**Hand-over after the visit: small servo motor with holding brake**

The customer supplies servo axes to machine builders, who bolt the motors into handling and packaging machines. Some axes are vertical and must not drop when power fails. They need a brushless servo motor with a holding brake and position feedback, 2,000 a year.

**Ratings**
- 0.54 N m continuous at standstill, 2 N m in short peaks, speeds up to 4500 rpm.
- The brake holds 1.5 N m with the power off.
- A belt pulls the shaft sideways with 200 N at the middle of its free end. Axial load is up to 50 N either way.

**Their drive (fixed)**
- 320 V DC bus, 1.25 A continuous and 5 A peak per phase.
- 24 V brake output, 0.5 A.
- It reads sine and cosine signals and the absolute position within one turn, and supplies the sensor with 8 V.
- It has an input for winding temperature, which must be safely separated from the 320 V circuit.

**Their machine (fixed)**
- Flange 55 mm square, spigot 40 j6, four M5 screws on a 63 mm circle, put in from the motor side.
- Shaft end 9 k6 x 20 mm, plain, with an M3 centre thread.
- Two M23 cable plugs with 28 mm coupling nuts. The fitter must be able to turn each outlet through at least 180 degrees.

**Room**
- With the plugs pointing forward, at most 155 mm behind the mounting face and 75 mm above the shaft axis.
- Motors stand side by side at 65 mm pitch, with the plugs pointing forward.
- At most 1.5 kg.

**Surroundings**
- Up to 40 °C, dust and splashed water: IP64 for the body, IP54 at the shaft.
- Insulation class F to IEC 60034-1. The motor is bolted to a metal machine plate.

**Cost**
- At most 300 euros to make, with tooling written off over three years.

Processes and suppliers are open.

## Design

## What the brief comes down to

Three load cases size the motor:

- **Heat at standstill:** 0.54 N m for hours, from at most 1.25 A.
- **Belt pull:** 200 N acts 10 mm in front of the mounting face. With bearing centres 5.3 and 108 mm behind it, the front bearing carries 200 × 118 / 102.7 = 230 N and the rear one 30 N.
- **Power failure:** the brake must grip without current.

Behind the flange, the M5 heads and washers need free corners. That fixes the body's shape before anything else.

## Main choices

| Question | Taken | Alternative | Why it loses |
|---|---|---|---|
| Winding | Twelve coils, one per tooth, ten poles | Distributed winding | Overhangs of about 15 mm, against 7.5, bring the length to 153 of 155 mm, and longer turns add copper loss |
| Body | Extruded length between flange and rear shield | Deep die casting | 1 degree of draft over 97 mm takes 1.7 mm from a 2.5 mm wall |
| Brake | Permanent magnet | Spring-applied, toothed hub | The toothed hub leaves play at standstill |
| Fixed bearing | Rear | Front | Aluminium outgrows steel by 0.08 mm over 95 mm and 70 K, more than a third of the 0.2 mm brake gap |
| Connector seats | Roof, 4 degrees each side | Flat | 28 mm nuts need about 29 mm between centres; flat-mounted feet would overhang the body by 2 mm a side |
| Stator leads | Plugs that meet on closing | Soldered leads with slack | Only 3.25 mm lies between brake and housing |

From front to rear come flange (0 to 6 mm), housing (to 103), shield (to 109) and cover (to 138).

## Torque from a 45 mm stack

The body is 50 mm wide. A 48 mm stack would leave 1 mm of wall at its flats, so I take 45 mm, with a 26.4 mm bore and a length of 40 mm.

Each phase has four coils of 70 turns. Continuous torque needs a gap field of 0.84 T: 3 × 280 × 0.93 × 0.84 T × 0.0129 m × 0.04 m × 1.58 A (peak) = 0.54 N m. That is 1.12 A rms. At 4.5 A the same line gives 2.16 N m, so 2 N m leaves 8% for saturation. Magnets 2.5 mm thick face a magnetic gap of 0.7 mm, of which 0.3 is bandage and 0.4 air.

At 4500 rpm a phase makes 0.48 × 471 / 3 = 76 V, or 185 V peak between lines when warm. Cold magnets are stronger and bring it to about 210 V, still well under the 320 V bus.

The wire is 0.315 mm, or 0.367 over its enamel, and fills 69% of each coil side. A phase has 6.4 ohms cold and 9.0 at 125 °C, so copper loss is 3 × 1.12² × 9.0 = 34 W, at 14.4 A/mm². This is high, so the stack is bonded into the housing and most of its heat leaves through the flange. Held still at the worst angle, one phase carries 1.58 A steadily and makes 22 W, twice its share. At 4500 rpm the field alternates at 375 Hz, which calls for 0.5 mm electrical steel with an insulating bonding varnish.

Cogging repeats every 6 degrees. Two magnet rows, turned 3 degrees against each other, cancel most of it.

## Shaft, bearings and preload

Front is a 6000 (10 x 26 x 8), for which 230 N is about a twentieth of the dynamic rating. Its 26 mm outside passes through the 26.4 mm stator bore, so the rotor goes in with the bearing already on. It floats in the flange. Wave washers push it rearward with 95 N/mm × 0.95 mm = 90 N as fitted. In the widest room, hot, 70 N remain, and O-ring drag can take 15: 55 N against a 50 N outward pull. That is too close on estimates; force and drag must be measured, and stronger washers chosen if the balls unload.

Rear is a 608. A threaded ring clamps its outer ring, and a shoulder, shim and circlip hold its inner ring. Both axial directions end there.

Bending in the shaft is worst at the grinding relief under the front bearing: 32 × 2,976 N mm / (π × 9.7³) = 33 MPa. Tripled for the relief's sharp corners, that is 100 MPa in rotating bending, against about 450 for tempered 42CrMo4. Being bought tempered, it needs no heat treatment after milling.

## Brake and feedback

The bought brake is rated at 2 N m and draws 10 W / 24 V = 0.42 A. Its hub slides on a key until foils give the 0.2 mm gap, then two M4 set screws lock it. The key sees 2 N m / 5 mm = 400 N on 5 × 1.2 mm, or 67 MPa.

The encoder is capacitive, has no bearings of its own and accepts 7 to 12 V. It centres in the same shield bore line as the rear bearing.

## Holding the body together beside the M5 heads

Flutes of 10 mm diameter take the M5 washers. They reach in to a radius of 26.5 mm. The four M3 flange screws lie at 25.5 mm, so on the diagonals they would break into the flutes; I turn them 12 degrees aside. Only 2 mm of flange lies under their heads, so the housing threads begin 4 mm deep. Each screw then stretches over 6 mm and engages 8 mm.

## Pieces and processes at 2,000 a year

| Piece | Material | Process | What it asks of the shape |
|---|---|---|---|
| Housing | Aluminium 6063 | Extruded, bored, painted | One outline end to end |
| Front flange | Aluminium 6061 | Turned, milled | Spigot, bearing bore and pilot in one chucking |
| Rear shield | Aluminium 6061 | Turned, milled, painted | All centring bores in one chucking |
| Bearing cap | Brass | Turned | Parted off complete, then two holes |
| Rear cover | Aluminium A380 | Die cast, milled, painted | Draft, one slide for the roof |
| Shaft | 42CrMo4 | Turned, milled, ground | Reliefs for the wheel |
| Rotor core, 2 | Sintered steel | Pressed, reamed | Constant section |
| Lamination, 80 | M400-50A | Stamped | One progressive die |
| End insulator, 2; lead guard | PPS, 40% glass | Moulded | Open-and-shut moulds |
| Slot liner, 12 | Faced polyester film | Laser cut, folded hot | One strip |
| Slot wedge, 12 | PPSU | Sawn from profile | T section |
| Star board | FR4 | Four layers | Tracks inside |
| Rating label | PET | Die cut | Flat |

Cost decides flange and cover differently. Every working face of the flange needs cutting anyway, so a casting die would save little and it comes from bar. The cover is hollow with a sloping roof; milling it from solid would take far longer than finishing a casting. Both rotor cores come from one tool, the second turned end for end.

## Leads and sealing

A ring board joins the twelve coils. Two floating plugs on a moulded guard meet its headers as the shield goes home. The rear dowel enters 5 mm before the end and the plugs at 2.9 mm, so the parts are aligned first. The thermistors have double-walled leads and sleeves, and share no plug with the phases. The earth contact leads the others by 2 mm.

O-rings close the body joints, connector feet, swivels and front bearing seat. The bearing's own seal closes the shaft.

## Assembly and service

1. Wind, wire and impregnate the stator; bond it into the warm housing.
2. Build the rotor, and magnetise it after the bandage cures.
3. Fit rear bearing, cap and brake to the shield, press in the rotor, set the gap, and add guard and plugs.
4. Close the rear end, then fit flange, shim, wave washers and circlip.
5. Fit the encoder, plug in the wired cover and screw it down.

For service, two notches let the cover be levered off. One turn of slack lets its plugs be reached.

## Check against the brief

| Target | Verdict |
|---|---|
| 0.54 N m at standstill, 2 N m peak | Calculated at 1.12 and 4.5 A; to be tested |
| 4500 rpm on 320 V | No-load voltage fits, about 210 V peak cold; to be tested under load |
| Drive currents | Phase currents to be tested with the torque; customer to say if the drive may hold 1.58 A in one phase, and 6.4 A in short peaks; brake met, 0.42 of 0.5 A |
| Brake 1.5 N m | Rated 2 N m, but not shown hot, when its magnet is weaker; supplier to confirm, or a larger brake |
| Position signals, 8 V | Supply met, 7 to 12 V; the drive's protocol for the absolute position is to be asked |
| Separated temperature sensor | Reinforced insulation; to be tested |
| 200 N sideways, 50 N axial | Sideways met: 230 N on the bearing, 100 of 450 MPa in the shaft; preload under axial pull open |
| Flange, shaft end, M23 plugs | Met: 55 square, 40 j6, four holes on 63; 9 k6 x 20 with M3; two M23 x 1 |
| Outlets turn 180 degrees | Met: 210, outward from straight ahead |
| 155 mm long, 75 mm high | Met with the plugs forward: 138 and 68 |
| 65 mm pitch | Met: 57 mm over the nuts |
| 1.5 kg | Estimated 1.3; to be weighed |
| IP64, IP54 | To be tested |
| Class F at 40 °C | Estimated 125 °C at standstill with the heat shared evenly, 140 at full speed; to be tested, and the hottest phase at standstill worked out before release; if it is too hot, a longer stack, for which 17 mm are free |
| 300 euros | Not costed; bar flange, cast cover and shared core tool serve it. Needs quotes, with tooling spread over 6,000 motors |

Weak spots I accept:

- At 4500 rpm the rated current gives an estimated 0.51 N m.
- The connector block stands behind the upper two M5 screws, which need a ball-end driver or an L-key.
- Beside the dowel holes, the housing's wall is as thin as 0.8 mm, and 0.5 mm at the rear lead-in chamfer. The dowels align and carry no working load.
- Every brake gap is set by hand.

design.py (build123d, millimetres) builds the pieces and their assembly, and ends with product, the parts list, where each made piece names the folder of its shop programs. Its other words: bodies: what moves as one, the first standing still; joins: how the copies of a body hold; joints: a tree, each at 0 in the pose drawn; holds_by: the pair that keeps a setting, or hand, or load; cables: drawn only; order: each copy with the way it comes from, and how far; show: about six seconds of the product at work; stands: false if it is held, hung or bolted down; mounted: what a wall, door or bench holds; in_place: wound, tied or threaded where it sits; carries: the load of its use; yearly: how many are made in a year; spec: the ratings, loads, sizes and flows of such a product; drives: what moves each axis; tools: tool points with their payload. Part 1 of 3:

FILE: design.py
"""Brushless servo motor with holding brake: 55 mm flange, 0.54 N m, 4500 rpm, 320 V."""
from math import cos, degrees, radians, sin, tan

from build123d import *


# Round pieces are built along z, which points to the rear of the motor, with y up.
# Sizes that end in _Y are stations behind the mounting face. Angles are as seen from the rear.

# Front flange, IEC form B5: spigot 40 j6, four holes for M5 on a 63 circle.
# The connector block stands behind the upper two, whose screws take a ball-end driver at 4 degrees or an L-key.
FLANGE_W, FLANGE_CORNER_D, FLANGE_T, FLANGE_EDGE = 55, 74, 6, 0.4
AXIS_HEIGHT = FLANGE_W / 2
SPIGOT_D, SPIGOT_H, SPIGOT_EDGE = 40, 2.5, 0.5
MOUNT_PCD, MOUNT_HOLE, MOUNT_SINK, MOUNT_ANGLES = 63, 5.8, 7.5, (45, 135, 225, 315)
SCREW_PCD, FRONT_ANGLES, FRONT_SEAT, FRONT_SINK = 51, (33, 123, 213, 303), 4, 7.6
EDGE, LEAD_IN = 0.3, 0.5

# Screw holes by thread size
PITCH = {2.5: 0.45, 3: 0.5, 4: 0.7}
CLEARANCE = {2.5: 2.9, 3: 3.4, 4: 4.3}
COUNTERBORE = {2.5: 5, 3: 6}
DRILL_POINT, DRILL_PAST = 140, 1.6  # point angle; pitches drilled past a thread

# Bearings as bore, outside, width, inner land, outer land, ball
FRONT_BEARING, FRONT_BEARING_Y = (10, 26, 8, 13.7, 22.6, 4.8), 1.3  # 6000-2RS, floating
REAR_BEARING, REAR_BEARING_Y = (8, 22, 7, 11.6, 18.6, 4), 104.5  # 608-2RS, fixed
BALLS, BEARING_PLAY, BEARING_GRIP = 7, 0.01, 0.006  # seats H7 and k5

# DIN 472 circlip 26 x 1.2, and two nested wave washers behind it
CLIP_Y, CLIP_T, CLIP_GROOVE_D, CLIP_GROOVE_W = -1.4, 1.2, 27.2, 1.3
CLIP_BORE, CLIP_OFFSET, CLIP_GAP, CLIP_TURN = 22.7, 0.5, 33, 188.5
CLIP_EYE_PCD, CLIP_EYE_ANGLE, CLIP_EYE, CLIP_LUG = 22.2, 27, 2, 4
WAVE_BORE, WAVE_D, WAVE_T, WAVES, WAVE_LAYERS = 18.7, 25.6, 0.25, 3, 2
WAVE_ROOM, WAVE_FREE, WAVE_RATE = 1.2, 2.15, 95  # 90 N as fitted, and 70 N in the widest room when hot
WAVE_PRELOAD = 0.2
PRELOAD_SHIM_Y = CLIP_Y + CLIP_T + WAVE_ROOM
PRELOAD_SHIM = (22, 25.8, FRONT_BEARING_Y - PRELOAD_SHIM_Y)  # chosen by depth gauge to hold the room within 0.1
# A greased O-ring, squeezed 15%, seals the floating outer ring and keeps it from creeping; it drags with 15 N
CREEP_RING_BORE, CREEP_GROOVE_D, CREEP_RING_Y = 26, 27.7, FRONT_BEARING_Y + FRONT_BEARING[2] / 2

# Housing: an extrusion whose corners are fluted for the heads of the mounting screws
BODY_W, BODY_CORNER, BODY_BLEND = 50, 9, 2
FLUTE_D, FLUTE_BLEND = 10, 1  # takes an ISO 7089 washer M5
HOUSING_Y, SHIELD_Y = FLANGE_T, 103  # rear joint
HOUSING_L = SHIELD_Y - HOUSING_Y
SMALL_REGISTER, LARGE_REGISTER, PILOT_L, PILOT_PLAY = 43.5, 45.5, 4, 0.04
SEAL_CORD, SEAL_DEPTH, SEAL_W, SEAL_AT = 1, 0.75, 1.4, 2  # grooves in the pilots for greased O-rings
SEAL_LEAD = 0.8
FRONT_THREAD, REAR_THREAD, DECK_THREAD = 13, 6, 7  # tapped depths
FRONT_RELIEF = 4  # the front threads begin so deep, so that the flange screws stretch over two diameters
# The dowels lie in an upper corner, where the cast cover has no flute
DOWEL_D, DOWEL_GRIP, DOWEL_SLIP, DOWEL_PCD, DOWEL_ANGLE, DOWEL_IN = 2, 0.008, 2.1, 49.2, 45, 3
DOWEL_LEAD = 5  # the rear dowel clocks the shield before the stator's plugs meet
DOWEL_ROOM, DOWEL_LEAD_ROOM = DOWEL_IN + 0.5, DOWEL_LEAD + 0.5
LABEL_L, LABEL_W, LABEL_T, LABEL_R, LABEL_Y = 50, 24, 0.2, 2, 52

# Stator, 12 teeth, four to a phase: with the magnets at 110 C it gives 0.54 N m at 1.12 A and 2 N m at 4.5 A.
# Cold, its back EMF at 4500 rpm peaks at 210 V between lines. A phase has 6.4 ohms: at the rated current, with the brake
# released and 40 C outside, the winding reaches about 125 C. The front bearing passes through its bore
STACK_Y, SHEET_T, SHEETS, TEETH = 18.6, 0.5, 80, 12
STACK_L = SHEETS * SHEET_T
STACK_END_Y = STACK_Y + STACK_L
TOOTH_PITCH = 360 / TEETH
STATOR_D, STATOR_BORE, STATOR_BOND = 45, 26.4, 0.06
TOOTH_W, SHOE_AT, YOKE_AT, SLOT_MOUTH, SLOT_R = 3, 14.1, 19.7, 1.8, 0.5
# A pin in the housing's wall, under the label, runs in a notch of the stack and clocks it
PIN_Y, PIN_TIP, PIN_L, NOTCH_AT = STACK_END_Y - 5, 21.7, 3, 21.5
PEG_PCD, PEG_ANGLES, PEG_D, PEG_HOLE, PEG_L = 41.2, (90, 210, 330), 1.4, 1.5, 1.5
BOARD_PEG_L = 0.8  # short enough for those of the front insulator to clear the flange
SOLDER_ROOM = 1  # notches in the insulator's rim clear the phase header's joints, whichever way it sits on its pegs
LINER_T, LINER_MOUTH, LINER_OVER = 0.2, 1.6, 1.5  # it covers the tooth tips, and stands out of the stack for creepage
# A T-shaped wedge shuts each slot after winding. Its head laps the liner for 1.9 of creepage; its web parts the two coils
WEDGE_T, WEB_T, WEB_END = 0.5, 1, 19.8
INSULATOR_D, INSULATOR_H, SADDLE_H, SADDLE_R = 43, 7.5, 2.5, 1
GATE_FLAT = INSULATOR_D / 2 - 0.5  # a flat on the rim keeps the gate's vestige clear of the housing and its pin
HORN_T, HORN_W, HORN_H, HORN_DRAFT, HORN_STEP_W, DRAFT = 0.9, 5, 4.2, 0.6, 2, 1
# Grade 2 wire, 0.367 over its enamel, fills 69% of a coil side and leaves the needle a lane of 1.2
WIRE_D, COIL_TURNS, COIL_THIN, COIL_THICK = 0.315, 70, 1.65, 2.9
COIL_FROM, COIL_TO = SHOE_AT + LINER_T + WEDGE_T, YOKE_AT - LINER_T
COIL_W, COIL_L = TOOTH_W + 2 * LINER_T, STACK_L + 2 * SADDLE_H
BOARD_Y = STACK_END_Y + INSULATOR_H
BOARD_D, BOARD_BORE, BOARD_T = 43.6, 27, 1.6
PAD_PCD, PAD_OFFSET = 32.7, TOOTH_PITCH / 4  # the ends of each coil
PTC_SIZE, PTC_AT = (1.8, 3, 1.2), 18.3
PTC_TEETH = (3, 10, 6)  # one bead on each phase, since at stall one phase may stay cold
SLEEVE_T, SLEEVE_L = 0.4, 7  # with the double-walled leads, reinforced insulation between sensor and winding

# Rotor, 10 poles in two keyed rows that are skewed by half a cogging period
POLES, ROWS, SKEW = 10, 2, 3
CORE_L = STACK_L / ROWS
CORE_FLATS, CORE_BORE = 20, 12
MAGNET_W, ROTOR_D, BANDAGE_T = 6, 25, 0.3
MAGNET_EDGE, MAGNET_PLAY, RIB_D = 0.4, 0.1, 21.6  # ribs on the cores centre each magnet by its bevels within 0.3 degrees
# DIN 6885 keys as width, length, depth in the shaft, depth in the hub
CORE_KEY, HUB_KEY, SEAT_BOND = (4, 32, 2.5, 1.8), (3, 8, 1.8, 1.4), 0.02

# Rear shield: the brake is bolted flat to its front, and a threaded cap clamps the fixed bearing by itself
COVER_Y = 109
SHIELD_T = COVER_Y - SHIELD_Y
FACE_Y, DECK_Y = SHIELD_Y - PILOT_L, COVER_Y + PILOT_L
BRAKE_SEAT_Y = FACE_Y + 1  # the floor of the recess that centres the brake
SHIELD_BORE, SHIELD_ANGLES, REAR_SEAT = 19.6, (57, 123, 237, 303), 3
INNER_PCD, BRAKE_ANGLES, BRAKE_SEAT = 30, (100, 220, 340), 3.5
DECK_PCD, ENCODER_ANGLES, EARTH_ANGLE = 35, (15, 195), 172
CAP_THREAD, CAP_PITCH, CAP_RELIEF_D, CAP_RELIEF_W = 24, 0.75, 24.3, 1.5  # tightened to 5 N m, it clamps with 1.3 kN
CAP_BORE, CAP_NOSE_D, CAP_NOSE_L, CAP_PIN_PCD, CAP_PIN = 12, 22.6, 1, 17, 2
CAP_GAP = 0.3  # the cap stays clear of the brake in front and of the shield behind
CAP_Y = BRAKE_SEAT_Y + CAP_GAP
CAP_L = REAR_BEARING_Y - CAP_Y
CAP_RELIEF = (REAR_BEARING_Y + CAP_GAP - CAP_RELIEF_W, REAR_BEARING_Y + CAP_GAP)

# Permanent magnet brake, drawn released; its sizes are estimates. The magnet lies between the flange of the inner pole and
# the web of the outer one, so its flux closes through the armature; the coil drives that flux over the bypass gap
BRAKE_D, BRAKE_BORE, BRAKE_POLE_D, BRAKE_RING_D, BRAKE_GAP = 39, 16, 23, 35, 0.2
BRAKE_L, BRAKE_BACK, BRAKE_MAGNET_T, BRAKE_WEB, BOBBIN_L = 18, 5, 1.5, 3, 7.5
BRAKE_MAGNET_BORE, BYPASS_GAP = 26, 0.3
ARMATURE_D, ARMATURE_T, ARMATURE_BORE, LEAF_T = 38, 2.5, 18, 0.3
# The hub slides on its key until the gap is right; two set screws then hold it with 1 kN against the leaf's 30 N
HUB_BORE, HUB_D, HUB_L, HUB_FLANGE_D, HUB_FLANGE_T, HUB_TRAVEL = 10, 15, 13, 30, 2.5, 1
HUB_COLLAR_D, HUB_COLLAR_L, HUB_SCREW, HUB_SCREW_ANGLES = 18, 6.5, 4, (135, 225)
BOBBIN_T, LEAD_OUT_PCD, LEAD_OUT_ANGLE, LEAD_OUT_W = 0.6, 33, 75, 4
BRAKE_Y = BRAKE_SEAT_Y - BRAKE_L
BRAKE_MAGNET_Y = BRAKE_SEAT_Y - BRAKE_BACK - BRAKE_MAGNET_T
BOBBIN_Y = BRAKE_MAGNET_Y - BRAKE_WEB - BOBBIN_L
ARMATURE_Y = BRAKE_Y - BRAKE_GAP - ARMATURE_T
HUB_Y = ARMATURE_Y - LEAF_T - HUB_FLANGE_T - HUB_COLLAR_L

# Connector rows as poles and pitch; the sizes of their housings are estimates
PHASE_ROW, POWER_ROW, PTC_ROW, POWER_ANGLE, SIGNAL_ANGLE = (3, 4), (5, 3), (2, 2), 60, 135
ROW_PIN, ROW_PIN_L, ROW_PIN_HOLE, ROW_CONTACT_D, ROW_CONTACT_L = 1, 5.6, 1.1, 1.5, 6.6
SHROUD_T, SHROUD_FLOOR, GRIP_H = 0.6, 0.9, 3
# Two plugs on the lead guard meet the stator's headers as the rear end goes home, so no lead crosses that joint
LINK_AT, LINK_W, HEADER_H, LINK_FLOAT, LINK_GAP = 19.9, 4.2, 4.5, 0.25, 0.7
HEADER_FOOT = (1.8, 2)  # the thermistor's leads enter it in front of the board, radial size and height
HEADER_POTTING = 0.5  # over the ends of its pins
HEADER_Y = BOARD_Y + BOARD_T
# Two sockets in slots of the shield take the plugs of the cover's leads; their skirts line the slots
WAY_AT, WAY_W, WAY_SOCKET_L, WAY_RIM, WAY_RIM_H, WAY_NOSE, SKIRT_T = 17, 4.4, 5.3, 0.4, 0.8, 4, 0.4
POWER_LEAD, SIGNAL_LEAD, PTC_LEAD, BUNDLE_D = 1.2, 0.8, 1, 2.4  # ETFE wires
TIE_Y, POWER_LOOP_PCD, EARTH_LANE = 124, 33.2, (-0.7, 2)  # the slack of the power leads
TIE_ANGLE, TIE_W, TIE_T = 225, 1.5, 0.3

# Lead guard: a moulded part-ring on the brake that carries both plugs, and their leads in grooves past the armature
GUARD_D, GUARD_BORE, GUARD_MOUTH, GUARD_WALL, GUARD_DRAFT = 43.6, BRAKE_D + 0.1, 33.6, 1, 0.6
GUARD_OPEN = (200, 355)  # between these angles the brake's gap stays open to a feeler gauge
GROOVE_FLOOR, GROOVE_SPREAD, GROOVE_PLAY, GUARD_CUT_L, GUARD_CUT_W = 20.35, 11, 0.3, 7.5, (14, 5)
# Each groove begins with a ramp, over which the leads leave their contacts and bend outward round the armature
RAMP_L, RAMP_ANGLE, LEAD_BEND_L = 3.1, 30, 4
RAMP_END, RAMP_SLOPE = GRIP_H + RAMP_L, tan(radians(RAMP_ANGLE))
GUARD_PEG_PCD, GUARD_PEG_ANGLE = 40.8, 97.5
GUARD_CORING_W, GUARD_CORINGS = 2.4, ((3, 35), (85, 119), (151, 192))  # they keep its front rim's walls even
GUARD_Y = HEADER_Y + HEADER_H + LINK_GAP
GUARD_L = FACE_Y - GUARD_Y

# Shaft: IEC end 9 k6 x 20 with a DIN 332 centre hole M3
SHAFT_D, SHAFT_K6, SHAFT_L, SHAFT_EDGE, CENTRE_SINK = 9, 0.005, 20, 0.5, 3.8
CENTRE_THREAD = 9
ABUTMENT_D, ABUTMENT_L, COLLAR_D, WAIST_D, NECK_D, TAIL_D = 12.5, 2, 15, 11.8, 9.9, 7.96
RELIEF_W, RELIEF_DEPTH = 1.2, 0.15  # run-outs for the grinding wheel
TAIL_GROOVE_D, TAIL_GROOVE_W, TAIL_CLIP_T = 7.6, 0.9, 0.8  # DIN 471 circlip 8 x 0.8
TAIL_SHIM = (8, 14, 0.2)  # DIN 988, chosen from 0.1 to 0.4 to take out the end play
TAIL_Y = 116
REAR_BEARING_END = REAR_BEARING_Y + REAR_BEARING[2]
TAIL_CLIP_Y = REAR_BEARING_END + TAIL_SHIM[2]
TAIL_GROOVE = (TAIL_CLIP_Y + TAIL_CLIP_T - TAIL_GROOVE_W, TAIL_CLIP_Y + TAIL_CLIP_T)
TAPER_D, TAPER_SMALL, TAPER_L, TAPER_DEPTH, TAPER_THREAD = 6.5, 5.5, 3, 7.4, 10  # encoder seat 1:3 with M4

# Capacitive encoder: a disc between a transmitter and a receiver board; its sizes are estimates
ENCODER_D, ENCODER_H, ENCODER_BOARD_D, ENCODER_BOARD_T = 28.5, 9, 26.5, 1
ENCODER_FLOOR, ENCODER_EAR_W, ENCODER_HUB_D, ENCODER_HUB_L = 2, 6, 8, 5
STUD_FROM, STUD_TO, STUD_NECK = 5, 13, 3.2  # the solid taper is screwed in by its own M4 stud, at 2.5 N m
KEY_HOLE, SCREEN_T, HUB_CAP_D, HUB_CAP_T = 5, 0.5, 7, 0.8  # a cap shuts the screen, so nothing turns in the cover's room
DISC_D, DISC_AT, DISC_T, RECEIVER_AT = 24, 3.6, 1, 5.2
SOCKET_AT, SOCKET_SIZE, PLUG_SIZE, PLUG_PITCH = -9, (4.6, 7.4, 4), (3.2, 6, 5), 1.25
LUG_D, LUG_T, LUG_REACH, LUG_H = 5.6, 0.8, 4.6, 4.5
LOCK_WASHER = (3.2, 6, 0.4)  # DIN 6798 A, pressed flat

# Rear cover: its roof falls to both sides, so that two coupling nuts clear each other
COVER_L, EAVES, ROOF_ANGLE = 29, 26, 4
RIDGE = EAVES + BODY_W / 2 * tan(radians(ROOF_ANGLE))
COVER_WALL, COVER_ROOM_D, COVER_BLEND, CORE_DRAFT = 2.5, 42.5, 1.5, 2
COVER_ANGLES, COVER_SEAT, POCKET_R, POCKET_TOP = (33, 147, 213, 327), 4.5, 2.7, 20.8
REGISTER_L = PILOT_L + EDGE
CORING_D, CORING_L, PIN_DRAFT = 4.6, 8, 3
PORT_D, PORT_X, PORT_FLOOR = 12.5, 10.5, 12
PRY_PCD, PRY_ANGLES, PRY_W, PRY_H = 60.4, (0, 180), 14, 1.2  # two notches outside the seal, to lever the cover off
BUSH_D, BUSH_BORE, BUSH_L, BUSH_AT = 12, 10, 7.5, 19

# Angled swivel receptacles M23 x 1 with dust caps
CONNECTOR_Y, CONNECTOR_X = 125, 12.7
FOOT_W, FOOT_T, FOOT_R, FOOT_HOLES = 25, 4, 2.6, 19.8
FOOT_THREAD, EAVES_THREAD = 4.7, 7.2
COLLAR_LOW, COLLAR_HIGH = (25, 9.5), (24.2, 13.5)  # diameter and height
ELBOW_D, BARREL_D, BARREL_H, BARREL_L, THREAD_D, THREAD_L = 24.8, 25.2, 27.5, 32, 23, 10
ELBOW_BEVEL = 15
SWIVEL_D, SWIVEL_FLOOR, SWIVEL_SEAL_H = 19.5, 1.8, 11.6
# A snap ring keeps the elbow in its foot for good, as height, thickness, bore, outside, root in the stem
SNAP_H, SNAP_T, SNAP_BORE, SNAP_D, SNAP_ROOT = 3.4, 0.8, 18.5, 20.5, 17.3
# A corrugated spring band holds the elbow with 5 N m and earths it across the swivel; both seats are bare metal
BAND_H, BAND_W, BAND_T, BAND_WAVES, BAND_PRELOAD = 5.2, 4.6, 0.2, 20, 0.15
SWIVEL_RANGE = (-2.5, 210)  # outward from straight ahead; at both ends an elbow meets its neighbour
PASSAGE_D, FOOT_SEAL_BORE = 14, 20
INSERT_D, INSERT_AT, INSERT_L, CONTACT_L = 19, 19, 12, 20
POWER_PIN, POWER_PCD, SIGNAL_PIN, SIGNAL_PCD, SIGNAL_INNER_PCD = 2, 10, 1, 12, 4.6
EARTH_CONTACT, EARTH_LEAD = 2, 2  # its number; it is so much longer that it makes first and breaks last
EARTH_SPRING_W, EARTH_SPRING_T, EARTH_SLOT = 2, 0.3, (1, 9)  # a leaf in the insert joins it to the shell
CRIMP_WALL, PLASTIC_GRIP = 0.4, 0.04
DUST_CAP_D, DUST_CAP_L, DUST_CAP_DISH, DUST_CAP_RIBS, DUST_CAP_RIB = 26.4, 12, 20, 24, 1.6


def polar(pcd, angle):
    return (pcd / 2 * cos(radians(angle)), pcd / 2 * sin(radians(angle)))


def pattern(pcd, angles):
    return [polar(pcd, angle) for angle in angles]


MOUNT_HOLES = pattern(MOUNT_PCD, MOUNT_ANGLES)
FRONT_SCREWS = pattern(SCREW_PCD, FRONT_ANGLES)
SHIELD_SCREWS = pattern(SCREW_PCD, SHIELD_ANGLES)
COVER_SCREWS = pattern(SCREW_PCD, COVER_ANGLES)
CAP_PINS = pattern(CAP_PIN_PCD, (0, 180))
BRAKE_SCREWS = pattern(INNER_PCD, BRAKE_ANGLES)
ENCODER_SCREWS = pattern(DECK_PCD, ENCODER_ANGLES)
LEAD_WAYS = [(POWER_ANGLE, POWER_ROW), (SIGNAL_ANGLE, PTC_ROW)]
LINKS = [(POWER_ANGLE, PHASE_ROW), (SIGNAL_ANGLE, PTC_ROW)]
POWER_LANES = pattern(BUNDLE_D, range(-72, 288, 72))  # x outward from the axis
GUARD_PEG = polar(GUARD_PEG_PCD, GUARD_PEG_ANGLE)
EARTH_SCREW = polar(DECK_PCD, EARTH_ANGLE)
DOWEL = polar(DOWEL_PCD, DOWEL_ANGLE)
PEGS = pattern(PEG_PCD, PEG_ANGLES)
FOOT_SCREWS = [(x * FOOT_HOLES / 2, y * FOOT_HOLES / 2) for x in (-1, 1) for y in (-1, 1)]
POWER_PINS = pattern(POWER_PCD, range(0, 360, 60))
SIGNAL_PINS = pattern(SIGNAL_PCD, range(10, 360, 40)) + pattern(SIGNAL_INNER_PCD, (30, 150, 270))


# Sketches and cutters that several pieces share

def half_section(points):
    """The half section of a round piece, from (diameter, z) corners."""
    with BuildSketch(Plane.XZ) as section:
        with BuildLine():
            Polyline([(d / 2, z) for d, z in points], close=True)
        make_face()
    return section.sketch


def ring_section(bore, outside, start, end):
    return half_section([(bore, start), (outside, start), (outside, end), (bore, end)])


def point_length(d):
    return d / 2 / tan(radians(DRILL_POINT / 2))


def blind_hole(d, depth):
    """A drilled hole that runs from the origin toward -z."""
    with BuildPart() as hole:
        revolve(half_section([(0, 0), (d, 0), (d, -depth), (0, -depth - point_length(d))]), Axis.Z)
    return hole.part


def tapped_hole(d, depth):
    """A blind thread with its core hole, from the origin toward -z."""
    core, drilled = d - PITCH[d], depth + DRILL_PAST * PITCH[d]
    with BuildPart() as hole:
        revolve(half_section([(0, 0), (d, 0), (d, -depth), (core, -depth), (core, -drilled),
                              (0, -drilled - point_length(core))]), Axis.Z)
    return hole.part


def from_front(points, z):
    return [Location((x, y, z), (180, 0, 0)) for x, y in points]


def from_rear(points, z):
    return [Location((x, y, z)) for x, y in points]


def seal_groove(middle):
    """The two flanks of an O-ring groove."""
    return middle - SEAL_W / 2, middle + SEAL_W / 2


def pilot(register, root, way):
    """Corners of a pilot with its O-ring groove, from the root to the tip."""
    d, groove = register - PILOT_PLAY, register - 2 * SEAL_DEPTH
    near, far = seal_groove(SEAL_AT)
    corners = [(d, 0), (d, near), (groove, near), (groove, far), (d, far), (d, PILOT_L - EDGE), (d - 2 * EDGE, PILOT_L)]
    return [(size, root + way * z) for size, z in corners]


def body_outline():
    """The outline of housing and shield."""
    with BuildSketch() as outline:
        Rectangle(BODY_W, BODY_W)
        chamfer(outline.vertices(), BODY_CORNER)
        fillet(outline.vertices(), BODY_BLEND)
        with Locations(MOUNT_HOLES):
            Circle(FLUTE_D / 2, mode=Mode.SUBTRACT)
        lips = [v for v in outline.vertices() if any((Vector(v) - Vector(at)).length < FLUTE_D / 2 + 0.01 for at in MOUNT_HOLES)]
        fillet(lips, FLUTE_BLEND)
    return outline.sketch


def notches(pcd, angles, width):
    """Round-ended notches that run outward from a pitch circle."""
    with BuildSketch() as cuts:
        for angle in angles:
            with Locations(polar(pcd + 2 * width, angle)):
                SlotCenterToCenter(2 * width, width, rotation=angle)
    return cuts.sketch


def slot_corners(inset=0):
    """Corners of the winding space between two teeth, centred on x."""
    flank = TOOTH_W / 2 + inset
    shoe, yoke, half = SHOE_AT + inset, YOKE_AT - inset, TOOTH_PITCH / 2
    side = [Vector(along, flank).rotate(Axis.Z, -half) for along in (shoe, yoke)]
    return [(shoe / cos(radians(half)), 0), *[(p.X, p.Y) for p in side],
            (yoke / cos(radians(half)), 0), *[(p.X, -p.Y) for p in side[::-1]]]


def slot_outline(inset=0):
    with BuildSketch() as slot:
        Polygon(*slot_corners(inset), align=None)
        fillet(slot.vertices().sort_by(Axis.X)[1:], SLOT_R - inset)
    return slot.sketch


def poles(row):
    """The contacts of a connector row, which lies along y."""
    count, pitch = row
    return [(0, (n - (count - 1) / 2) * pitch) for n in range(count)]


def row_outline(row, width):
    count, pitch = row
    with BuildSketch() as outline:
        SlotCenterToCenter((count - 1) * pitch, width, rotation=90)
    return outline.sketch


def link_notch(row):
    """The room of a header or plug, open outward along x."""
    count, pitch = row
    with BuildSketch() as notch:
        with Locations((LINK_AT, 0)):
            add(row_outline(row, LINK_W))
            Rectangle(LINK_W, (count - 1) * pitch + LINK_W, align=(Align.MIN, Align.CENTER))
    return notch.sketch


def magnet_seat(play=0):
    """The foot of a magnet, centred on x."""
    floor, half = CORE_FLATS / 2, (MAGNET_W + play) / 2
    side = [(floor, half - MAGNET_EDGE), (floor + MAGNET_EDGE, half), (ROTOR_D, half)]
    with BuildSketch() as seat:
        Polygon(*[(x, -y) for x, y in side], *side[::-1], align=None)
    return seat.sketch


def connector_seat(side):
    """The middle of a roof face of the cover: z stands square on it, y points to the rear."""
    return Pos(0, RIDGE, CONNECTOR_Y - COVER_Y) * Rot(0, 0, -side * ROOF_ANGLE) * Pos(side * CONNECTOR_X, 0) * Rot(-90, 0, 180)


# Made pieces

def make_front_flange():
    bore, back = FRONT_BEARING[1] + BEARING_PLAY, FLANGE_T + PILOT_L
    dowel = blind_hole(DOWEL_SLIP, DOWEL_ROOM)
    with BuildPart() as flange:
        with BuildSketch():
            Rectangle(FLANGE_W, FLANGE_W)
            Circle(FLANGE_CORNER_D / 2, mode=Mode.INTERSECT)
        extrude(amount=FLANGE_T)
        chamfer(flange.edges().group_by(Axis.Z)[0] + flange.edges().group_by(Axis.Z)[-1], FLANGE_EDGE)
        with BuildSketch():
            Circle(SPIGOT_D / 2)
        extrude(amount=-SPIGOT_H)
        chamfer(flange.edges().group_by(Axis.Z)[0], SPIGOT_EDGE)
        revolve(half_section([(0, FLANGE_T), *pilot(SMALL_REGISTER, FLANGE_T, 1), (0, back)]), Axis.Z)
        # Bearing bore with the grooves of circlip and O-ring
        revolve(half_section([(0, -SPIGOT_H), (bore + 2 * EDGE, -SPIGOT_H), (bore, EDGE - SPIGOT_H),
                              (bore, back - LEAD_IN), (bore + 2 * LEAD_IN, back), (0, back)]), Axis.Z, mode=Mode.SUBTRACT)
        revolve(ring_section(0, CLIP_GROOVE_D, CLIP_Y, CLIP_Y + CLIP_GROOVE_W), Axis.Z, mode=Mode.SUBTRACT)
        revolve(ring_section(0, CREEP_GROOVE_D, *seal_groove(CREEP_RING_Y)), Axis.Z, mode=Mode.SUBTRACT)
        with Locations(from_front(MOUNT_HOLES, 0)):
            CounterSinkHole(MOUNT_HOLE / 2, MOUNT_SINK / 2, counter_sink_angle=90)
        with Locations(from_front(FRONT_SCREWS, 0)):
            CounterSinkHole(COUNTERBORE[3] / 2, FRONT_SINK / 2, FRONT_SEAT, counter_sink_angle=90)
            Hole(CLEARANCE[3] / 2)
        with Locations(from_rear([DOWEL], FLANGE_T)):
            add(dowel, mode=Mode.SUBTRACT)
    return flange.part


def housing_bore():
    """Corners of the housing's bore from front to rear: register, stator seat, brake room."""
    shoulder, seat_end = STACK_Y - HOUSING_Y, STACK_END_Y - HOUSING_Y
    return [(SMALL_REGISTER + 2 * EDGE, 0), (SMALL_REGISTER, SEAL_LEAD), (SMALL_REGISTER, shoulder),
            (STATOR_D, shoulder), (STATOR_D, seat_end), (LARGE_REGISTER, seat_end + SEAL_LEAD),
            (LARGE_REGISTER, HOUSING_L - SEAL_LEAD), (LARGE_REGISTER + 2 * EDGE, HOUSING_L)]


def make_housing():
    holes = [(blind_hole(CLEARANCE[3], FRONT_RELIEF), from_front(FRONT_SCREWS, 0)),
             (tapped_hole(3, FRONT_THREAD), from_front(FRONT_SCREWS, 0)),
             (tapped_hole(2.5, REAR_THREAD), from_rear(SHIELD_SCREWS, HOUSING_L)),
             (blind_hole(DOWEL_D, DOWEL_ROOM + LEAD_IN), from_front([DOWEL], 0)),
             (blind_hole(DOWEL_SLIP, DOWEL_LEAD_ROOM), from_rear([DOWEL], HOUSING_L))]
    with BuildPart() as housing:
        extrude(body_outline(), HOUSING_L)
        revolve(half_section([(0, 0), *housing_bore(), (0, HOUSING_L)]), Axis.Z, mode=Mode.SUBTRACT)
        for hole, places in holes:
            with Locations(places):
                add(hole, mode=Mode.SUBTRACT)
        with Locations(Location((-BODY_W / 2, 0, PIN_Y - HOUSING_Y), (0, -90, 0))):
            Hole(DOWEL_D / 2, BODY_W / 4)
    return housing.part


def shield_bore(thread=CAP_THREAD):
    """Corners of the shield's bore from front to rear: brake recess, cap thread, bearing seat, encoder bore."""
    recess, seat = BRAKE_RING_D + PILOT_PLAY, REAR_BEARING[1] + BEARING_PLAY
    corners = [(recess + 2 * EDGE, FACE_Y), (recess, FACE_Y + EDGE), (recess, BRAKE_SEAT_Y), (CAP_RELIEF_D, BRAKE_SEAT_Y),
               (thread, BRAKE_SEAT_Y + (CAP_RELIEF_D - thread) / 2), (thread, CAP_RELIEF[1]), (seat + 2 * EDGE, CAP_RELIEF[1]),
               (seat, CAP_RELIEF[1] + EDGE), (seat, REAR_BEARING_END), (SHIELD_BORE, REAR_BEARING_END),
               (SHIELD_BORE, DECK_Y - EDGE), (SHIELD_BORE + 2 * EDGE, DECK_Y)]
    return [(d, y - SHIELD_Y) for d, y in corners]


def make_rear_shield():
    deck = DECK_Y - SHIELD_Y
    peg_hole, deck_thread = blind_hole(PEG_HOLE, PEG_L + LEAD_IN), tapped_hole(3, DECK_THREAD)
    ways = [Rot(0, 0, angle) * Pos(WAY_AT, 0) * row_outline(row, WAY_W) for angle, row in LEAD_WAYS]
    with BuildPart() as shield:
        extrude(body_outline(), SHIELD_T)
        revolve(half_section([(0, 0), *pilot(LARGE_REGISTER, 0, -1), (0, -PILOT_L)]), Axis.Z)
        revolve(half_section([(0, SHIELD_T), *pilot(SMALL_REGISTER, SHIELD_T, 1), (0, deck)]), Axis.Z)
        revolve(half_section([(0, -PILOT_L), *shield_bore(), (0, deck)]), Axis.Z, mode=Mode.SUBTRACT)
        revolve(ring_section(0, CAP_RELIEF_D, *(y - SHIELD_Y for y in CAP_RELIEF)), Axis.Z, mode=Mode.SUBTRACT)
        with Locations(from_rear(SHIELD_SCREWS, SHIELD_T)):
            CounterBoreHole(CLEARANCE[2.5] / 2, COUNTERBORE[2.5] / 2, REAR_SEAT)
        with Locations(from_rear(BRAKE_SCREWS, deck)):
            CounterBoreHole(CLEARANCE[3] / 2, COUNTERBORE[3] / 2, BRAKE_SEAT)
        with Locations(COVER_SCREWS):
            Hole(2.5 / 2)
        for way in ways:
            extrude(way, deck, both=True, mode=Mode.SUBTRACT)
        with Locations(DOWEL):
            Hole(DOWEL_D / 2)
        with Locations(from_front([GUARD_PEG], -PILOT_L)):
            add(peg_hole, mode=Mode.SUBTRACT)
        with Locations(from_rear([*ENCODER_SCREWS, EARTH_SCREW], deck)):
            add(deck_thread, mode=Mode.SUBTRACT)
    return shield.part


def cap_outside():
    """Corners of the bearing cap from rear to front: nose, thread."""
    start = CAP_L - LEAD_IN
    return [(CAP_NOSE_D - EDGE, CAP_L), (CAP_NOSE_D, CAP_L - EDGE / 2), (CAP_NOSE_D, start),
            (CAP_THREAD, start - (CAP_THREAD - CAP_NOSE_D) / 2), (CAP_THREAD, 0)]


def cap_bore():
    """Corners of its bore from rear to front; the recess clears the bearing's seal."""
    floor = CAP_L - CAP_NOSE_L
    return [(SHIELD_BORE, CAP_L), (SHIELD_BORE, floor), (CAP_BORE, floor), (CAP_BORE, 0)]


def make_bearing_cap():  # a ring nut with two holes for a pin spanner
    with BuildPart() as cap:
        revolve(half_section([*cap_outside(), *cap_bore()[::-1]]), Axis.Z)
        with Locations(CAP_PINS):
            Hole(CAP_PIN / 2)
    return cap.part


def cover_room(stock=0):
    """The encoder's room and two corings under the roof, as the die's core forms them."""
    with BuildPart() as room:
        with BuildSketch(Plane.XY.offset(-stock)):
            Circle(COVER_ROOM_D / 2 + stock * tan(radians(CORE_DRAFT)))
        extrude(amount=COVER_L - COVER_WALL + stock, taper=CORE_DRAFT)
        fillet(room.edges().group_by(Axis.Z)[-1], COVER_BLEND)
        with BuildSketch(Plane.XY.offset(-stock)):
            with Locations(SHIELD_SCREWS[:2]):
                Circle(CORING_D / 2 + stock * tan(radians(PIN_DRAFT)))
        extrude(amount=CORING_L + stock, taper=PIN_DRAFT)
        fillet(room.edges().filter_by_position(Axis.Z, CORING_L - EDGE, CORING_L + EDGE), COVER_BLEND)
    return room.part


def cover_ports():
    """The two lead ports in the roof, as the die's slide forms them."""
    top = RIDGE + 1
    with BuildPart() as ports:
        with BuildSketch(Plane.XZ.offset(-top)):
            with Locations([(side * PORT_X, CONNECTOR_Y - COVER_Y) for side in (1, -1)]):
                Circle(PORT_D / 2)
        extrude(amount=top - PORT_FLOOR, taper=PIN_DRAFT)
    return ports.part


def above_roof(stock=0):
    """The outline of all that lies above the two connector seats."""
    ridge, fall = RIDGE + stock, BODY_W * tan(radians(ROOF_ANGLE))
    with BuildSketch() as sky:
        Polygon((-BODY_W, ridge - fall), (0, ridge), (BODY_W, ridge - fall), (BODY_W, BODY_W), (-BODY_W, BODY_W), align=None)
    return sky.sketch


def cover_block(stock=0):
    """The outside of the cover; stock lies on the joint face and the roof."""
    screw_x, screw_y = COVER_SCREWS[0]
    flare = (COVER_L - COVER_SEAT) * tan(radians(CORE_DRAFT))
    reach = POCKET_R + flare
    outline = body_outline()
    with BuildPart() as casting:
        with BuildSketch() as mouth:
            add(outline)
            Rectangle(BODY_W, RIDGE + 2 * COVER_WALL, align=(Align.CENTER, Align.MIN))
        extrude(amount=COVER_L)
        draft([f for f in casting.faces() if abs(f.normal_at().Z) < 0.5], Plane.XY, DRAFT)
        fillet(casting.edges().group_by(Axis.Z)[-1], FLANGE_EDGE)
        if stock:
            extrude(mouth.sketch, -stock)
        # Side pockets take the screw heads and keep the walls even
        with BuildSketch(Plane.XY.offset(COVER_L)):
            with Locations((screw_x - reach, screw_y - reach)):
                RectangleRounded(BODY_W / 2, POCKET_TOP + flare - screw_y + reach, reach, align=(Align.MIN, Align.MIN))
            with Locations((screw_x - reach, reach - screw_y)):
                RectangleRounded(BODY_W / 2, BODY_W / 2, reach, align=(Align.MIN, Align.MAX))
            mirror(about=Plane.YZ)
        extrude(amount=COVER_L - COVER_SEAT, dir=(0, 0, -1), taper=CORE_DRAFT, mode=Mode.SUBTRACT)
        extrude(above_roof(stock), 2 * COVER_L, both=True, mode=Mode.SUBTRACT)
    return casting.part


def make_rear_cover():
    block, room, ports, dowel = cover_block(), cover_room(), cover_ports(), blind_hole(DOWEL_SLIP, DOWEL_ROOM)
    ridge_thread, eaves_thread = tapped_hole(2.5, FOOT_THREAD), blind_hole(2.5, EAVES_THREAD)
    with BuildPart() as cover:
        add(block)
        add(room, mode=Mode.SUBTRACT)
        add(ports, mode=Mode.SUBTRACT)
        revolve(half_section([(0, 0), (SMALL_REGISTER + 2 * LEAD_IN, 0), (SMALL_REGISTER, LEAD_IN),
                              (SMALL_REGISTER, REGISTER_L), (0, REGISTER_L)]), Axis.Z, mode=Mode.SUBTRACT)
        with Locations(COVER_SCREWS):
            Hole(CLEARANCE[2.5] / 2)
        extrude(notches(PRY_PCD, PRY_ANGLES, PRY_W), PRY_H, mode=Mode.SUBTRACT)
        with Locations(from_front([DOWEL], 0)):
            add(dowel, mode=Mode.SUBTRACT)
        # Threads over the sealed room are blind; those in the eaves open into the side pockets
        for side in (1, -1):
            for x, y in FOOT_SCREWS:
                with Locations(connector_seat(side) * Pos(x, y)):
                    add(ridge_thread if x * side > 0 else eaves_thread, mode=Mode.SUBTRACT)
    return cover.part


# Ground seats of the shaft as diameter, shoulder, free end
OUTPUT_SEAT = (SHAFT_D + SHAFT_K6, 0, -SHAFT_L)
FRONT_JOURNAL = (FRONT_BEARING[0] + BEARING_GRIP, FRONT_BEARING_Y + FRONT_BEARING[2], 0)
CORE_SEAT = (CORE_BORE - SEAT_BOND, STACK_Y, STACK_END_Y)
HUB_SEAT = (HUB_BORE - SEAT_BOND, HUB_Y - HUB_TRAVEL, HUB_Y + HUB_L)
REAR_JOURNAL = (REAR_BEARING[0] + BEARING_GRIP, REAR_BEARING_Y, REAR_BEARING_END)
SHAFT_SEATS = [OUTPUT_SEAT, FRONT_JOURNAL, CORE_SEAT, HUB_SEAT, REAR_JOURNAL]
SHAFT_RELIEFS = [(d - 2 * RELIEF_DEPTH, *((shoulder, shoulder + RELIEF_W) if end > shoulder else (shoulder - RELIEF_W, shoulder)))
                 for d, shoulder, end in SHAFT_SEATS]
# Keyseats as key, height of the floor over the axis, middle
KEYSEATS = [(CORE_KEY, CORE_BORE / 2 - CORE_KEY[2], STACK_Y + STACK_L / 2), (HUB_KEY, HUB_BORE / 2 - HUB_KEY[2], HUB_Y + HUB_L / 2)]


def shaft_outside(stock=0):
    """Corners of the shaft before and behind its collar, without grooves; stock lies on the ground diameters."""
    output, front, core, hub, rear = [seat[0] + stock for seat in SHAFT_SEATS]
    abutment, (_, hub_start, hub_end) = FRONT_JOURNAL[1], HUB_SEAT
    before = [(SHAFT_D - 2 * SHAFT_EDGE, -SHAFT_L), (output, SHAFT_EDGE + stock / 2 - SHAFT_L), (output, 0),
              (front - EDGE, 0), (front, LEAD_IN), (front, abutment), (ABUTMENT_D, abutment),
              (ABUTMENT_D, abutment + ABUTMENT_L), (COLLAR_D, abutment + 2 * ABUTMENT_L)]
    behind = [(COLLAR_D, STACK_Y), (core, STACK_Y), (core, STACK_END_Y), (WAIST_D, STACK_END_Y + LEAD_IN),
              (WAIST_D, hub_start), (hub, hub_start), (hub, hub_end), (NECK_D, hub_end + LEAD_IN), (NECK_D, REAR_BEARING_Y),
              (rear, REAR_BEARING_Y), (rear, REAR_BEARING_END), (TAIL_D, TAIL_GROOVE[0]),
              (TAIL_D, TAIL_Y - LEAD_IN), (TAIL_D - EDGE, TAIL_Y)]
    return before, behind


def make_shaft():
    before, behind = shaft_outside()
    centre_thread, encoder_thread = tapped_hole(3, CENTRE_THREAD), tapped_hole(4, TAPER_DEPTH + TAPER_THREAD)
    with BuildPart() as shaft:
        revolve(half_section([(0, -SHAFT_L), *before, *behind, (0, TAIL_Y)]), Axis.Z)
        for root, start, end in [*SHAFT_RELIEFS, (TAIL_GROOVE_D, *TAIL_GROOVE)]:
            revolve(ring_section(root, COLLAR_D, start, end), Axis.Z, mode=Mode.SUBTRACT)
        for (width, length, *_), floor, middle in KEYSEATS:
            with BuildSketch(Plane.YZ.offset(floor)):
                with Locations((0, middle)):
                    SlotOverall(length, width, rotation=90)
            extrude(amount=width, mode=Mode.SUBTRACT)
        # Centre hole with its 60 degree cone
        revolve(half_section([(0, -SHAFT_L), (CENTRE_SINK, -SHAFT_L), (0, CENTRE_SINK / 2 / tan(radians(30)) - SHAFT_L)]),
                Axis.Z, mode=Mode.SUBTRACT)
        with Locations(from_front([(0, 0)], -SHAFT_L)):
            add(centre_thread, mode=Mode.SUBTRACT)
        # Encoder seat
        revolve(half_section([(0, TAIL_Y), (TAPER_D, TAIL_Y), (TAPER_SMALL, TAIL_Y - TAPER_L), (TAPER_SMALL, TAIL_Y - TAPER_DEPTH),
                              (0, TAIL_Y - TAPER_DEPTH - point_length(TAPER_SMALL))]), Axis.Z, mode=Mode.SUBTRACT)
        with Locations((0, 0, TAIL_Y)):
            add(encoder_thread, mode=Mode.SUBTRACT)
    return shaft.part


def keyway(key, bore):
    with BuildSketch() as way:
        Rectangle(bore / 2 + key[3], key[0], align=(Align.MIN, Align.CENTER))
    return way.sketch


def core_outline():
    """Ten magnet seats between ribs; they lie half the skew off the keyway."""
    seat = magnet_seat(MAGNET_PLAY)
    with BuildSketch() as outline:
        Circle(RIB_D / 2)
        with PolarLocations(0, POLES, SKEW / 2):
            add(seat, mode=Mode.SUBTRACT)
    return outline.sketch


def make_rotor_core():  # the second core goes on end for end
    with BuildPart() as core:
        extrude(core_outline(), CORE_L)
        Hole(CORE_BORE / 2)
        chamfer(core.edges().filter_by(GeomType.CIRCLE).group_by(SortBy.RADIUS)[0], LEAD_IN)
        extrude(keyway(CORE_KEY, CORE_BORE), CORE_L, mode=Mode.SUBTRACT)
    return core.part


def make_stator_lamination():
    slot = slot_outline()
    with BuildPart() as lamination:
        with BuildSketch():
            Circle((STATOR_D - STATOR_BOND) / 2)
            Circle(STATOR_BORE / 2, mode=Mode.SUBTRACT)
            with PolarLocations(0, TEETH, TOOTH_PITCH / 2):
                add(slot, mode=Mode.SUBTRACT)
            with PolarLocations(SHOE_AT, TEETH, TOOTH_PITCH / 2):
                Rectangle(TOOTH_W, SLOT_MOUTH, mode=Mode.SUBTRACT)
            with Locations(PEGS):
                Circle(PEG_HOLE / 2, mode=Mode.SUBTRACT)
            with Locations((-NOTCH_AT - DOWEL_SLIP / 2, 0)):
                RectangleRounded(DOWEL_SLIP, DOWEL_SLIP, EDGE, mode=Mode.SUBTRACT)
        extrude(amount=SHEET_T)
    return lamination.part


def make_slot_liner():
    outside, inside = slot_outline(), slot_outline(LINER_T)
    with BuildPart() as liner:
        with BuildSketch():
            add(outside)
            add(inside, mode=Mode.SUBTRACT)
            with Locations((SHOE_AT, 0)):
                Rectangle(TOOTH_W, LINER_MOUTH, mode=Mode.SUBTRACT)
        extrude(amount=STACK_L + 2 * LINER_OVER)
    return liner.part


def wedge_outline():
    """The head lies in the liner behind both tooth tips; the web stands in the needle's lane."""
    slot, half = slot_outline(LINER_T), radians(TOOTH_PITCH / 2)
    apex = COIL_FROM / cos(half)
    side = apex - TOOTH_W * tan(half)
    with BuildSketch() as outline:
        add(slot)
        Polygon((0, -TOOTH_W), (side, -TOOTH_W), (apex, 0), (side, TOOTH_W), (0, TOOTH_W), align=None, mode=Mode.INTERSECT)
        with Locations((apex - WEDGE_T / 2, 0)):
            Rectangle(WEB_END - apex + WEDGE_T / 2, WEB_T, align=(Align.MIN, Align.CENTER))
    return outline.sketch


def make_slot_wedge():
    with BuildPart() as wedge:
        extrude(wedge_outline(), COIL_L)
    return wedge.part


def guard_room():
    """The inside of the lead guard and the two gaps where the leads turn inward, as the mould's core forms them."""
    wall, lean = GRIP_H + GUARD_WALL, 2 * tan(radians(GUARD_DRAFT))
    cone_end = RAMP_END + (GROOVE_FLOOR - GUARD_BORE / 2) * tan(radians(RAMP_ANGLE / 2))  # a cone keeps the wall under the ramps even
    with BuildPart() as room:
        revolve(half_section([(0, 0), (GUARD_MOUTH, 0), (GUARD_MOUTH + lean * wall, wall),
                              (GUARD_BORE - 2 * RAMP_SLOPE * (cone_end - wall), wall), (GUARD_BORE, cone_end),
                              (GUARD_BORE + lean * (GUARD_L - cone_end), GUARD_L), (0, GUARD_L)]), Axis.Z)
        for (angle, _), width in zip(LINKS, GUARD_CUT_W):
            with BuildSketch(Plane.XY.offset(GUARD_L)):
                with Locations(polar(GUARD_D, angle)):
                    Rectangle(4 * LINK_W, width, rotation=angle)
            extrude(amount=-GUARD_CUT_L, taper=DRAFT)
    return room.part

def make_lead_guard():
    room, lean = guard_room(), GUARD_L * tan(radians(GUARD_DRAFT))
    grooves = [*((POWER_ANGLE + n * GROOVE_SPREAD, ROW_CONTACT_D, POWER_LEAD) for n in (-1, 0, 1)),
               (SIGNAL_ANGLE, PTC_ROW[1] + PTC_LEAD, 2 * PTC_LEAD)]
    pockets = [Rot(0, 0, angle) * link_notch(row) for angle, row in LINKS]
    with BuildPart() as guard:
        Cone(GUARD_D / 2, GUARD_D / 2 + lean, GUARD_L, align=(Align.CENTER, Align.CENTER, Align.MIN))
        add(room, mode=Mode.SUBTRACT)
        with BuildSketch():
            Polygon((0, 0), *pattern(4 * GUARD_D, (GUARD_OPEN[0], sum(GUARD_OPEN) / 2, GUARD_OPEN[1])), align=None)
        extrude(amount=GUARD_L, taper=GUARD_DRAFT, mode=Mode.SUBTRACT)
        for pocket in pockets:
            extrude(pocket, GRIP_H, mode=Mode.SUBTRACT)
        with BuildSketch():
            for start, end in GUARD_CORINGS:
                SlotArc(Edge.make_circle((GUARD_D + GUARD_MOUTH) / 4, start_angle=start, end_angle=end), GUARD_CORING_W)
        extrude(amount=GRIP_H, mode=Mode.SUBTRACT)
        for angle, mouth, width in grooves:
            for height, floor, across in ((GRIP_H, GROOVE_FLOOR - RAMP_SLOPE * RAMP_L, mouth), (RAMP_END, GROOVE_FLOOR, width)):
                with BuildSketch(Plane.XY.offset(height)) as groove:
                    with Locations(polar(2 * floor + LINK_W, angle)):
                        Rectangle(LINK_W, across + GROOVE_PLAY, rotation=angle)
            loft(ruled=True, mode=Mode.SUBTRACT)
            extrude(groove.sketch, GUARD_L - GUARD_CUT_L - RAMP_END + LEAD_IN, taper=GUARD_DRAFT, mode=Mode.SUBTRACT)
        # A peg clocks it on the shield
        with Locations(from_rear([GUARD_PEG], GUARD_L)):
            Cone(PEG_D / 2, PEG_D / 2 - lean / 2, PEG_L, align=(Align.CENTER, Align.CENTER, Align.MIN))
    return guard.part


def make_end_insulator():
    lean = INSULATOR_H * tan(radians(DRAFT))
    solder_room = link_notch(PHASE_ROW)
    # One tooth's saddle, with the horn that keeps the coil out of the bore; its step keeps the wedge's room free
    with BuildPart() as tooth:
        with BuildSketch(Plane.YZ.offset(SHOE_AT - HORN_T / 2)) as saddle:
            Rectangle(TOOTH_W, SADDLE_H, align=(Align.CENTER, Align.MIN))
            fillet(saddle.vertices().group_by(Axis.Y)[-1], SADDLE_R)
        extrude(amount=YOKE_AT - SHOE_AT + HORN_T)
        with BuildSketch():
            with Locations((SHOE_AT - HORN_T / 2, 0)):
                Rectangle(HORN_T, HORN_W)
            with Locations((SHOE_AT, 0)):
                Rectangle(COIL_FROM - SHOE_AT, HORN_STEP_W, align=(Align.MIN, Align.CENTER))
        extrude(amount=HORN_H, taper=HORN_DRAFT)
    with BuildPart() as insulator:
        Cone(INSULATOR_D / 2, INSULATOR_D / 2 - lean, INSULATOR_H, align=(Align.CENTER, Align.CENTER, Align.MIN))
        for height, flare in ((0, 0), (INSULATOR_H, lean)):
            with BuildSketch(Plane.XY.offset(height)):
                RegularPolygon(YOKE_AT + flare, TEETH, major_radius=False, rotation=TOOTH_PITCH / 2)
        loft(ruled=True, mode=Mode.SUBTRACT)
        split(bisect_by=Plane((GATE_FLAT, 0, 0), z_dir=(INSULATOR_H, 0, lean)), keep=Keep.BOTTOM)
        with BuildSketch(Plane.XY.offset(INSULATOR_H)):
            with PolarLocations(0, len(PEGS), POWER_ANGLE):
                add(solder_room)
        extrude(amount=-SOLDER_ROOM, mode=Mode.SUBTRACT)
        with PolarLocations(0, TEETH):
            add(tooth.part)
        # Pegs clock it on the stack and carry the star board
        for places, length in ((from_front(PEGS, 0), PEG_L), (from_rear(PEGS, INSULATOR_H), BOARD_PEG_L)):
            with Locations(places):
                Cone(PEG_D / 2, PEG_D / 2 - lean, length, align=(Align.CENTER, Align.CENTER, Align.MIN))
    return insulator.part


def make_star_board():
    with BuildPart() as board:
        revolve(ring_section(BOARD_BORE, BOARD_D, 0, BOARD_T), Axis.Z)
        extrude(notches(PEG_PCD, PEG_ANGLES, PEG_HOLE), BOARD_T, mode=Mode.SUBTRACT)
        extrude(Rot(0, 0, SIGNAL_ANGLE) * link_notch(PTC_ROW), BOARD_T, mode=Mode.SUBTRACT)
        with Locations(Rot(0, 0, POWER_ANGLE) * Pos(LINK_AT, 0)), Locations(poles(PHASE_ROW)):
            Hole(ROW_PIN_HOLE / 2)
    return board.part


def make_rating_label():
    with BuildPart() as label:
        with BuildSketch():
            RectangleRounded(LABEL_W, LABEL_L, LABEL_R)
        extrude(amount=LABEL_T)
    return label.part


# Bought pieces

def make_ring(bore, outside, length):
    with BuildPart() as ring:
        revolve(ring_section(bore, outside, 0, length), Axis.Z)
    return ring.part


def make_stator_coil():  # wire that a needle winds on the tooth; its turns are one body
    with BuildPart() as coil:
        for along, build in ((COIL_FROM, COIL_THIN), (COIL_TO, COIL_THICK)):
            with BuildSketch(Plane.YZ.offset(along)):
                RectangleRounded(COIL_W + 2 * build, COIL_L + 2 * build, SADDLE_R + build)
        loft(ruled=True)
        with BuildSketch(Plane.YZ):
            RectangleRounded(COIL_W, COIL_L, SADDLE_R)
        extrude(amount=STATOR_D, mode=Mode.SUBTRACT)
    return coil.part


def make_rotor_magnet():
    seat = magnet_seat()
    with BuildPart() as magnet:
        with BuildSketch():
            Circle(ROTOR_D / 2)
            add(seat, mode=Mode.INTERSECT)
        extrude(amount=CORE_L)
    return magnet.part


def make_key(key):  # DIN 6885 A
    width, length, *_ = key
    with BuildPart() as parallel_key:
        with BuildSketch(Plane.YZ):
            SlotOverall(length, width, rotation=90)
        extrude(amount=width)
    return parallel_key.part


def make_thermistor():
    with BuildPart() as thermistor:
        Box(*PTC_SIZE)
    return thermistor.part


def make_thermistor_sleeve():  # shrunk over the bead and onto both leads
    width, length, height = PTC_SIZE
    with BuildPart() as sleeve:
        with BuildSketch(Plane.XZ):
            RectangleRounded(width + 2 * SLEEVE_T, height + 2 * SLEEVE_T, SLEEVE_T)
            Circle(PTC_LEAD / 2, mode=Mode.SUBTRACT)
        extrude(amount=SLEEVE_L / 2, both=True)
        Box(width, length, height, mode=Mode.SUBTRACT)
    return sleeve.part


def make_outer_ring(bearing):  # balls and cage are one body with it
    bore, outside, width, inner_land, outer_land, ball = bearing
    track = (bore + outside) / 2
    with BuildPart() as ring:
        revolve(ring_section(outer_land, outside, 0, width), Axis.Z)
        chamfer(ring.edges().filter_by(GeomType.CIRCLE).group_by(SortBy.RADIUS)[-1], EDGE)
        revolve(ring_section(track - 1, track + 1, width / 2 - 0.5, width / 2 + 0.5), Axis.Z)
        with Locations((0, 0, width / 2)), PolarLocations(track / 2, BALLS, 90):
            Sphere(ball / 2, rotation=(0, 0, 180))
    return ring.part


def make_inner_ring(bearing):
    bore, outside, width, inner_land, outer_land, ball = bearing
    with BuildPart() as ring:
        revolve(ring_section(bore, inner_land, 0, width), Axis.Z)
        chamfer(ring.edges().filter_by(GeomType.CIRCLE).group_by(SortBy.RADIUS)[0], EDGE)
        with Locations((0, 0, width / 2)):
            Torus((bore + outside) / 4, ball / 2 + 0.03, mode=Mode.SUBTRACT)
    return ring.part


def make_bearing_seal(bearing):
    """A rubber seal with a groove round its lip; z = 0 is the bearing's face."""
    lip, rim = bearing[3] + 0.1, bearing[4]
    with BuildPart() as seal:
        revolve(half_section([(lip, 0.3), (lip + 0.8, 0.3), (lip + 1, 0.6), (lip + 1.6, 0.6), (lip + 2, 0.25),
                              (rim, 0.25), (rim, 1.2), (lip, 1.2)]), Axis.Z)
    return seal.part


def make_bore_circlip():
    eyes = pattern(CLIP_EYE_PCD, (-CLIP_EYE_ANGLE, CLIP_EYE_ANGLE))
    with BuildPart() as clip:
        with BuildSketch():
            Circle(CLIP_GROOVE_D / 2)
            with Locations((CLIP_OFFSET, 0)):
                Circle(CLIP_BORE / 2, mode=Mode.SUBTRACT)
            Polygon((0, 0), *pattern(2 * CLIP_GROOVE_D, (-CLIP_GAP / 2, CLIP_GAP / 2)), align=None, mode=Mode.SUBTRACT)
            with Locations(eyes):
                Circle(CLIP_LUG / 2)
            with Locations(eyes):
                Circle(CLIP_EYE / 2, mode=Mode.SUBTRACT)
        extrude(amount=CLIP_T)
        roots = clip.edges().filter_by(Axis.Z).sort_by(Axis.Y)
        fillet([roots[0], roots[-1]], CLIP_EYE)
    return clip.part


def make_shaft_circlip():
    eyes = pattern(10.8, (-20, 20))
    with BuildPart() as clip:
        with BuildSketch():
            with Locations((-0.3, 0)):
                Circle(5)
            with Locations(eyes):
                Circle(1.4)
                Circle(0.6, mode=Mode.SUBTRACT)
            Circle(TAIL_GROOVE_D / 2, mode=Mode.SUBTRACT)
            Rectangle(TAIL_D, 1, align=(Align.MIN, Align.CENTER), mode=Mode.SUBTRACT)
        extrude(amount=TAIL_CLIP_T)
    return clip.part


def make_wave_washer():
    """The nested pair as one body. Three crests bear on the circlip at z = 0, and three press the shim on the outer ring."""
    rise = WAVE_ROOM + WAVE_PRELOAD - WAVE_LAYERS * WAVE_T
    with BuildLine() as rims:
        for d in (WAVE_BORE, WAVE_D):
            Spline([(*polar(d, a), rise * (1 + cos(radians(WAVES * a))) / 2) for a in range(0, 360, 10)], periodic=True)
    with BuildPart() as washer:
        add(Solid.extrude(Face.make_surface_from_curves(*rims.edges()), (0, 0, WAVE_LAYERS * WAVE_T)))
    return washer.part


def lead_out():
    return notches(LEAD_OUT_PCD, [LEAD_OUT_ANGLE], LEAD_OUT_W)


def make_brake_body():  # the inner pole with the mounting flange
    flange = BRAKE_L - BRAKE_BACK
    with BuildPart() as body:
        revolve(half_section([(BRAKE_BORE, 0), (BRAKE_POLE_D, 0), (BRAKE_POLE_D, flange), (BRAKE_RING_D, flange),
                              (BRAKE_RING_D, BRAKE_L), (BRAKE_BORE, BRAKE_L)]), Axis.Z)
        chamfer(body.edges().group_by(Axis.Z)[-1], EDGE)
        with Locations(BRAKE_SCREWS):
            Hole(3 / 2)
        extrude(lead_out(), BRAKE_L, mode=Mode.SUBTRACT)
    return body.part


def make_brake_outer_pole():  # it touches the inner pole only through the magnet
    back, bore = BRAKE_MAGNET_Y - BRAKE_Y, BRAKE_POLE_D + 2 * BYPASS_GAP
    with BuildPart() as pole:
        revolve(half_section([(BRAKE_RING_D, 0), (BRAKE_D - 2 * EDGE, 0), (BRAKE_D, EDGE), (BRAKE_D, back - LEAD_IN),
                              (BRAKE_D - 2 * LEAD_IN, back), (bore, back), (bore, back - BRAKE_WEB),
                              (BRAKE_RING_D, back - BRAKE_WEB)]), Axis.Z)
        extrude(Pos(0, 0, back) * lead_out(), -BRAKE_WEB - BOBBIN_T, mode=Mode.SUBTRACT)
    return pole.part


def make_brake_magnet():  # magnetised along the axis
    with BuildPart() as magnet:
        revolve(ring_section(BRAKE_MAGNET_BORE, BRAKE_RING_D, 0, BRAKE_MAGNET_T), Axis.Z)
        extrude(lead_out(), BRAKE_MAGNET_T, mode=Mode.SUBTRACT)
    return magnet.part


def make_brake_bobbin():
    with BuildPart() as bobbin:
        revolve(ring_section(BRAKE_POLE_D, BRAKE_RING_D, 0, BOBBIN_L), Axis.Z)
        revolve(ring_section(BRAKE_POLE_D + 2 * BOBBIN_T, BRAKE_D, BOBBIN_T, BOBBIN_L - BOBBIN_T), Axis.Z, mode=Mode.SUBTRACT)
        # A spout insulates the leads on their way out
        with Locations(from_rear([polar(LEAD_OUT_PCD, LEAD_OUT_ANGLE)], BOBBIN_L - BOBBIN_T)):
            Cylinder(LEAD_OUT_W / 2, BOBBIN_T + BRAKE_WEB + BRAKE_MAGNET_T + BRAKE_BACK / 2, align=(Align.CENTER, Align.CENTER, Align.MIN))
            Cylinder(LEAD_OUT_W / 2 - BOBBIN_T, BRAKE_L, align=(Align.CENTER, Align.CENTER, Align.MIN), mode=Mode.SUBTRACT)
    return bobbin.part


def hub_screw_places():
    """The mouths of the hub's set screws; z points outward."""
    return [Rot(0, 0, angle) * Location((HUB_COLLAR_D / 2, 0, HUB_COLLAR_L / 2), (0, 90, 0)) for angle in HUB_SCREW_ANGLES]
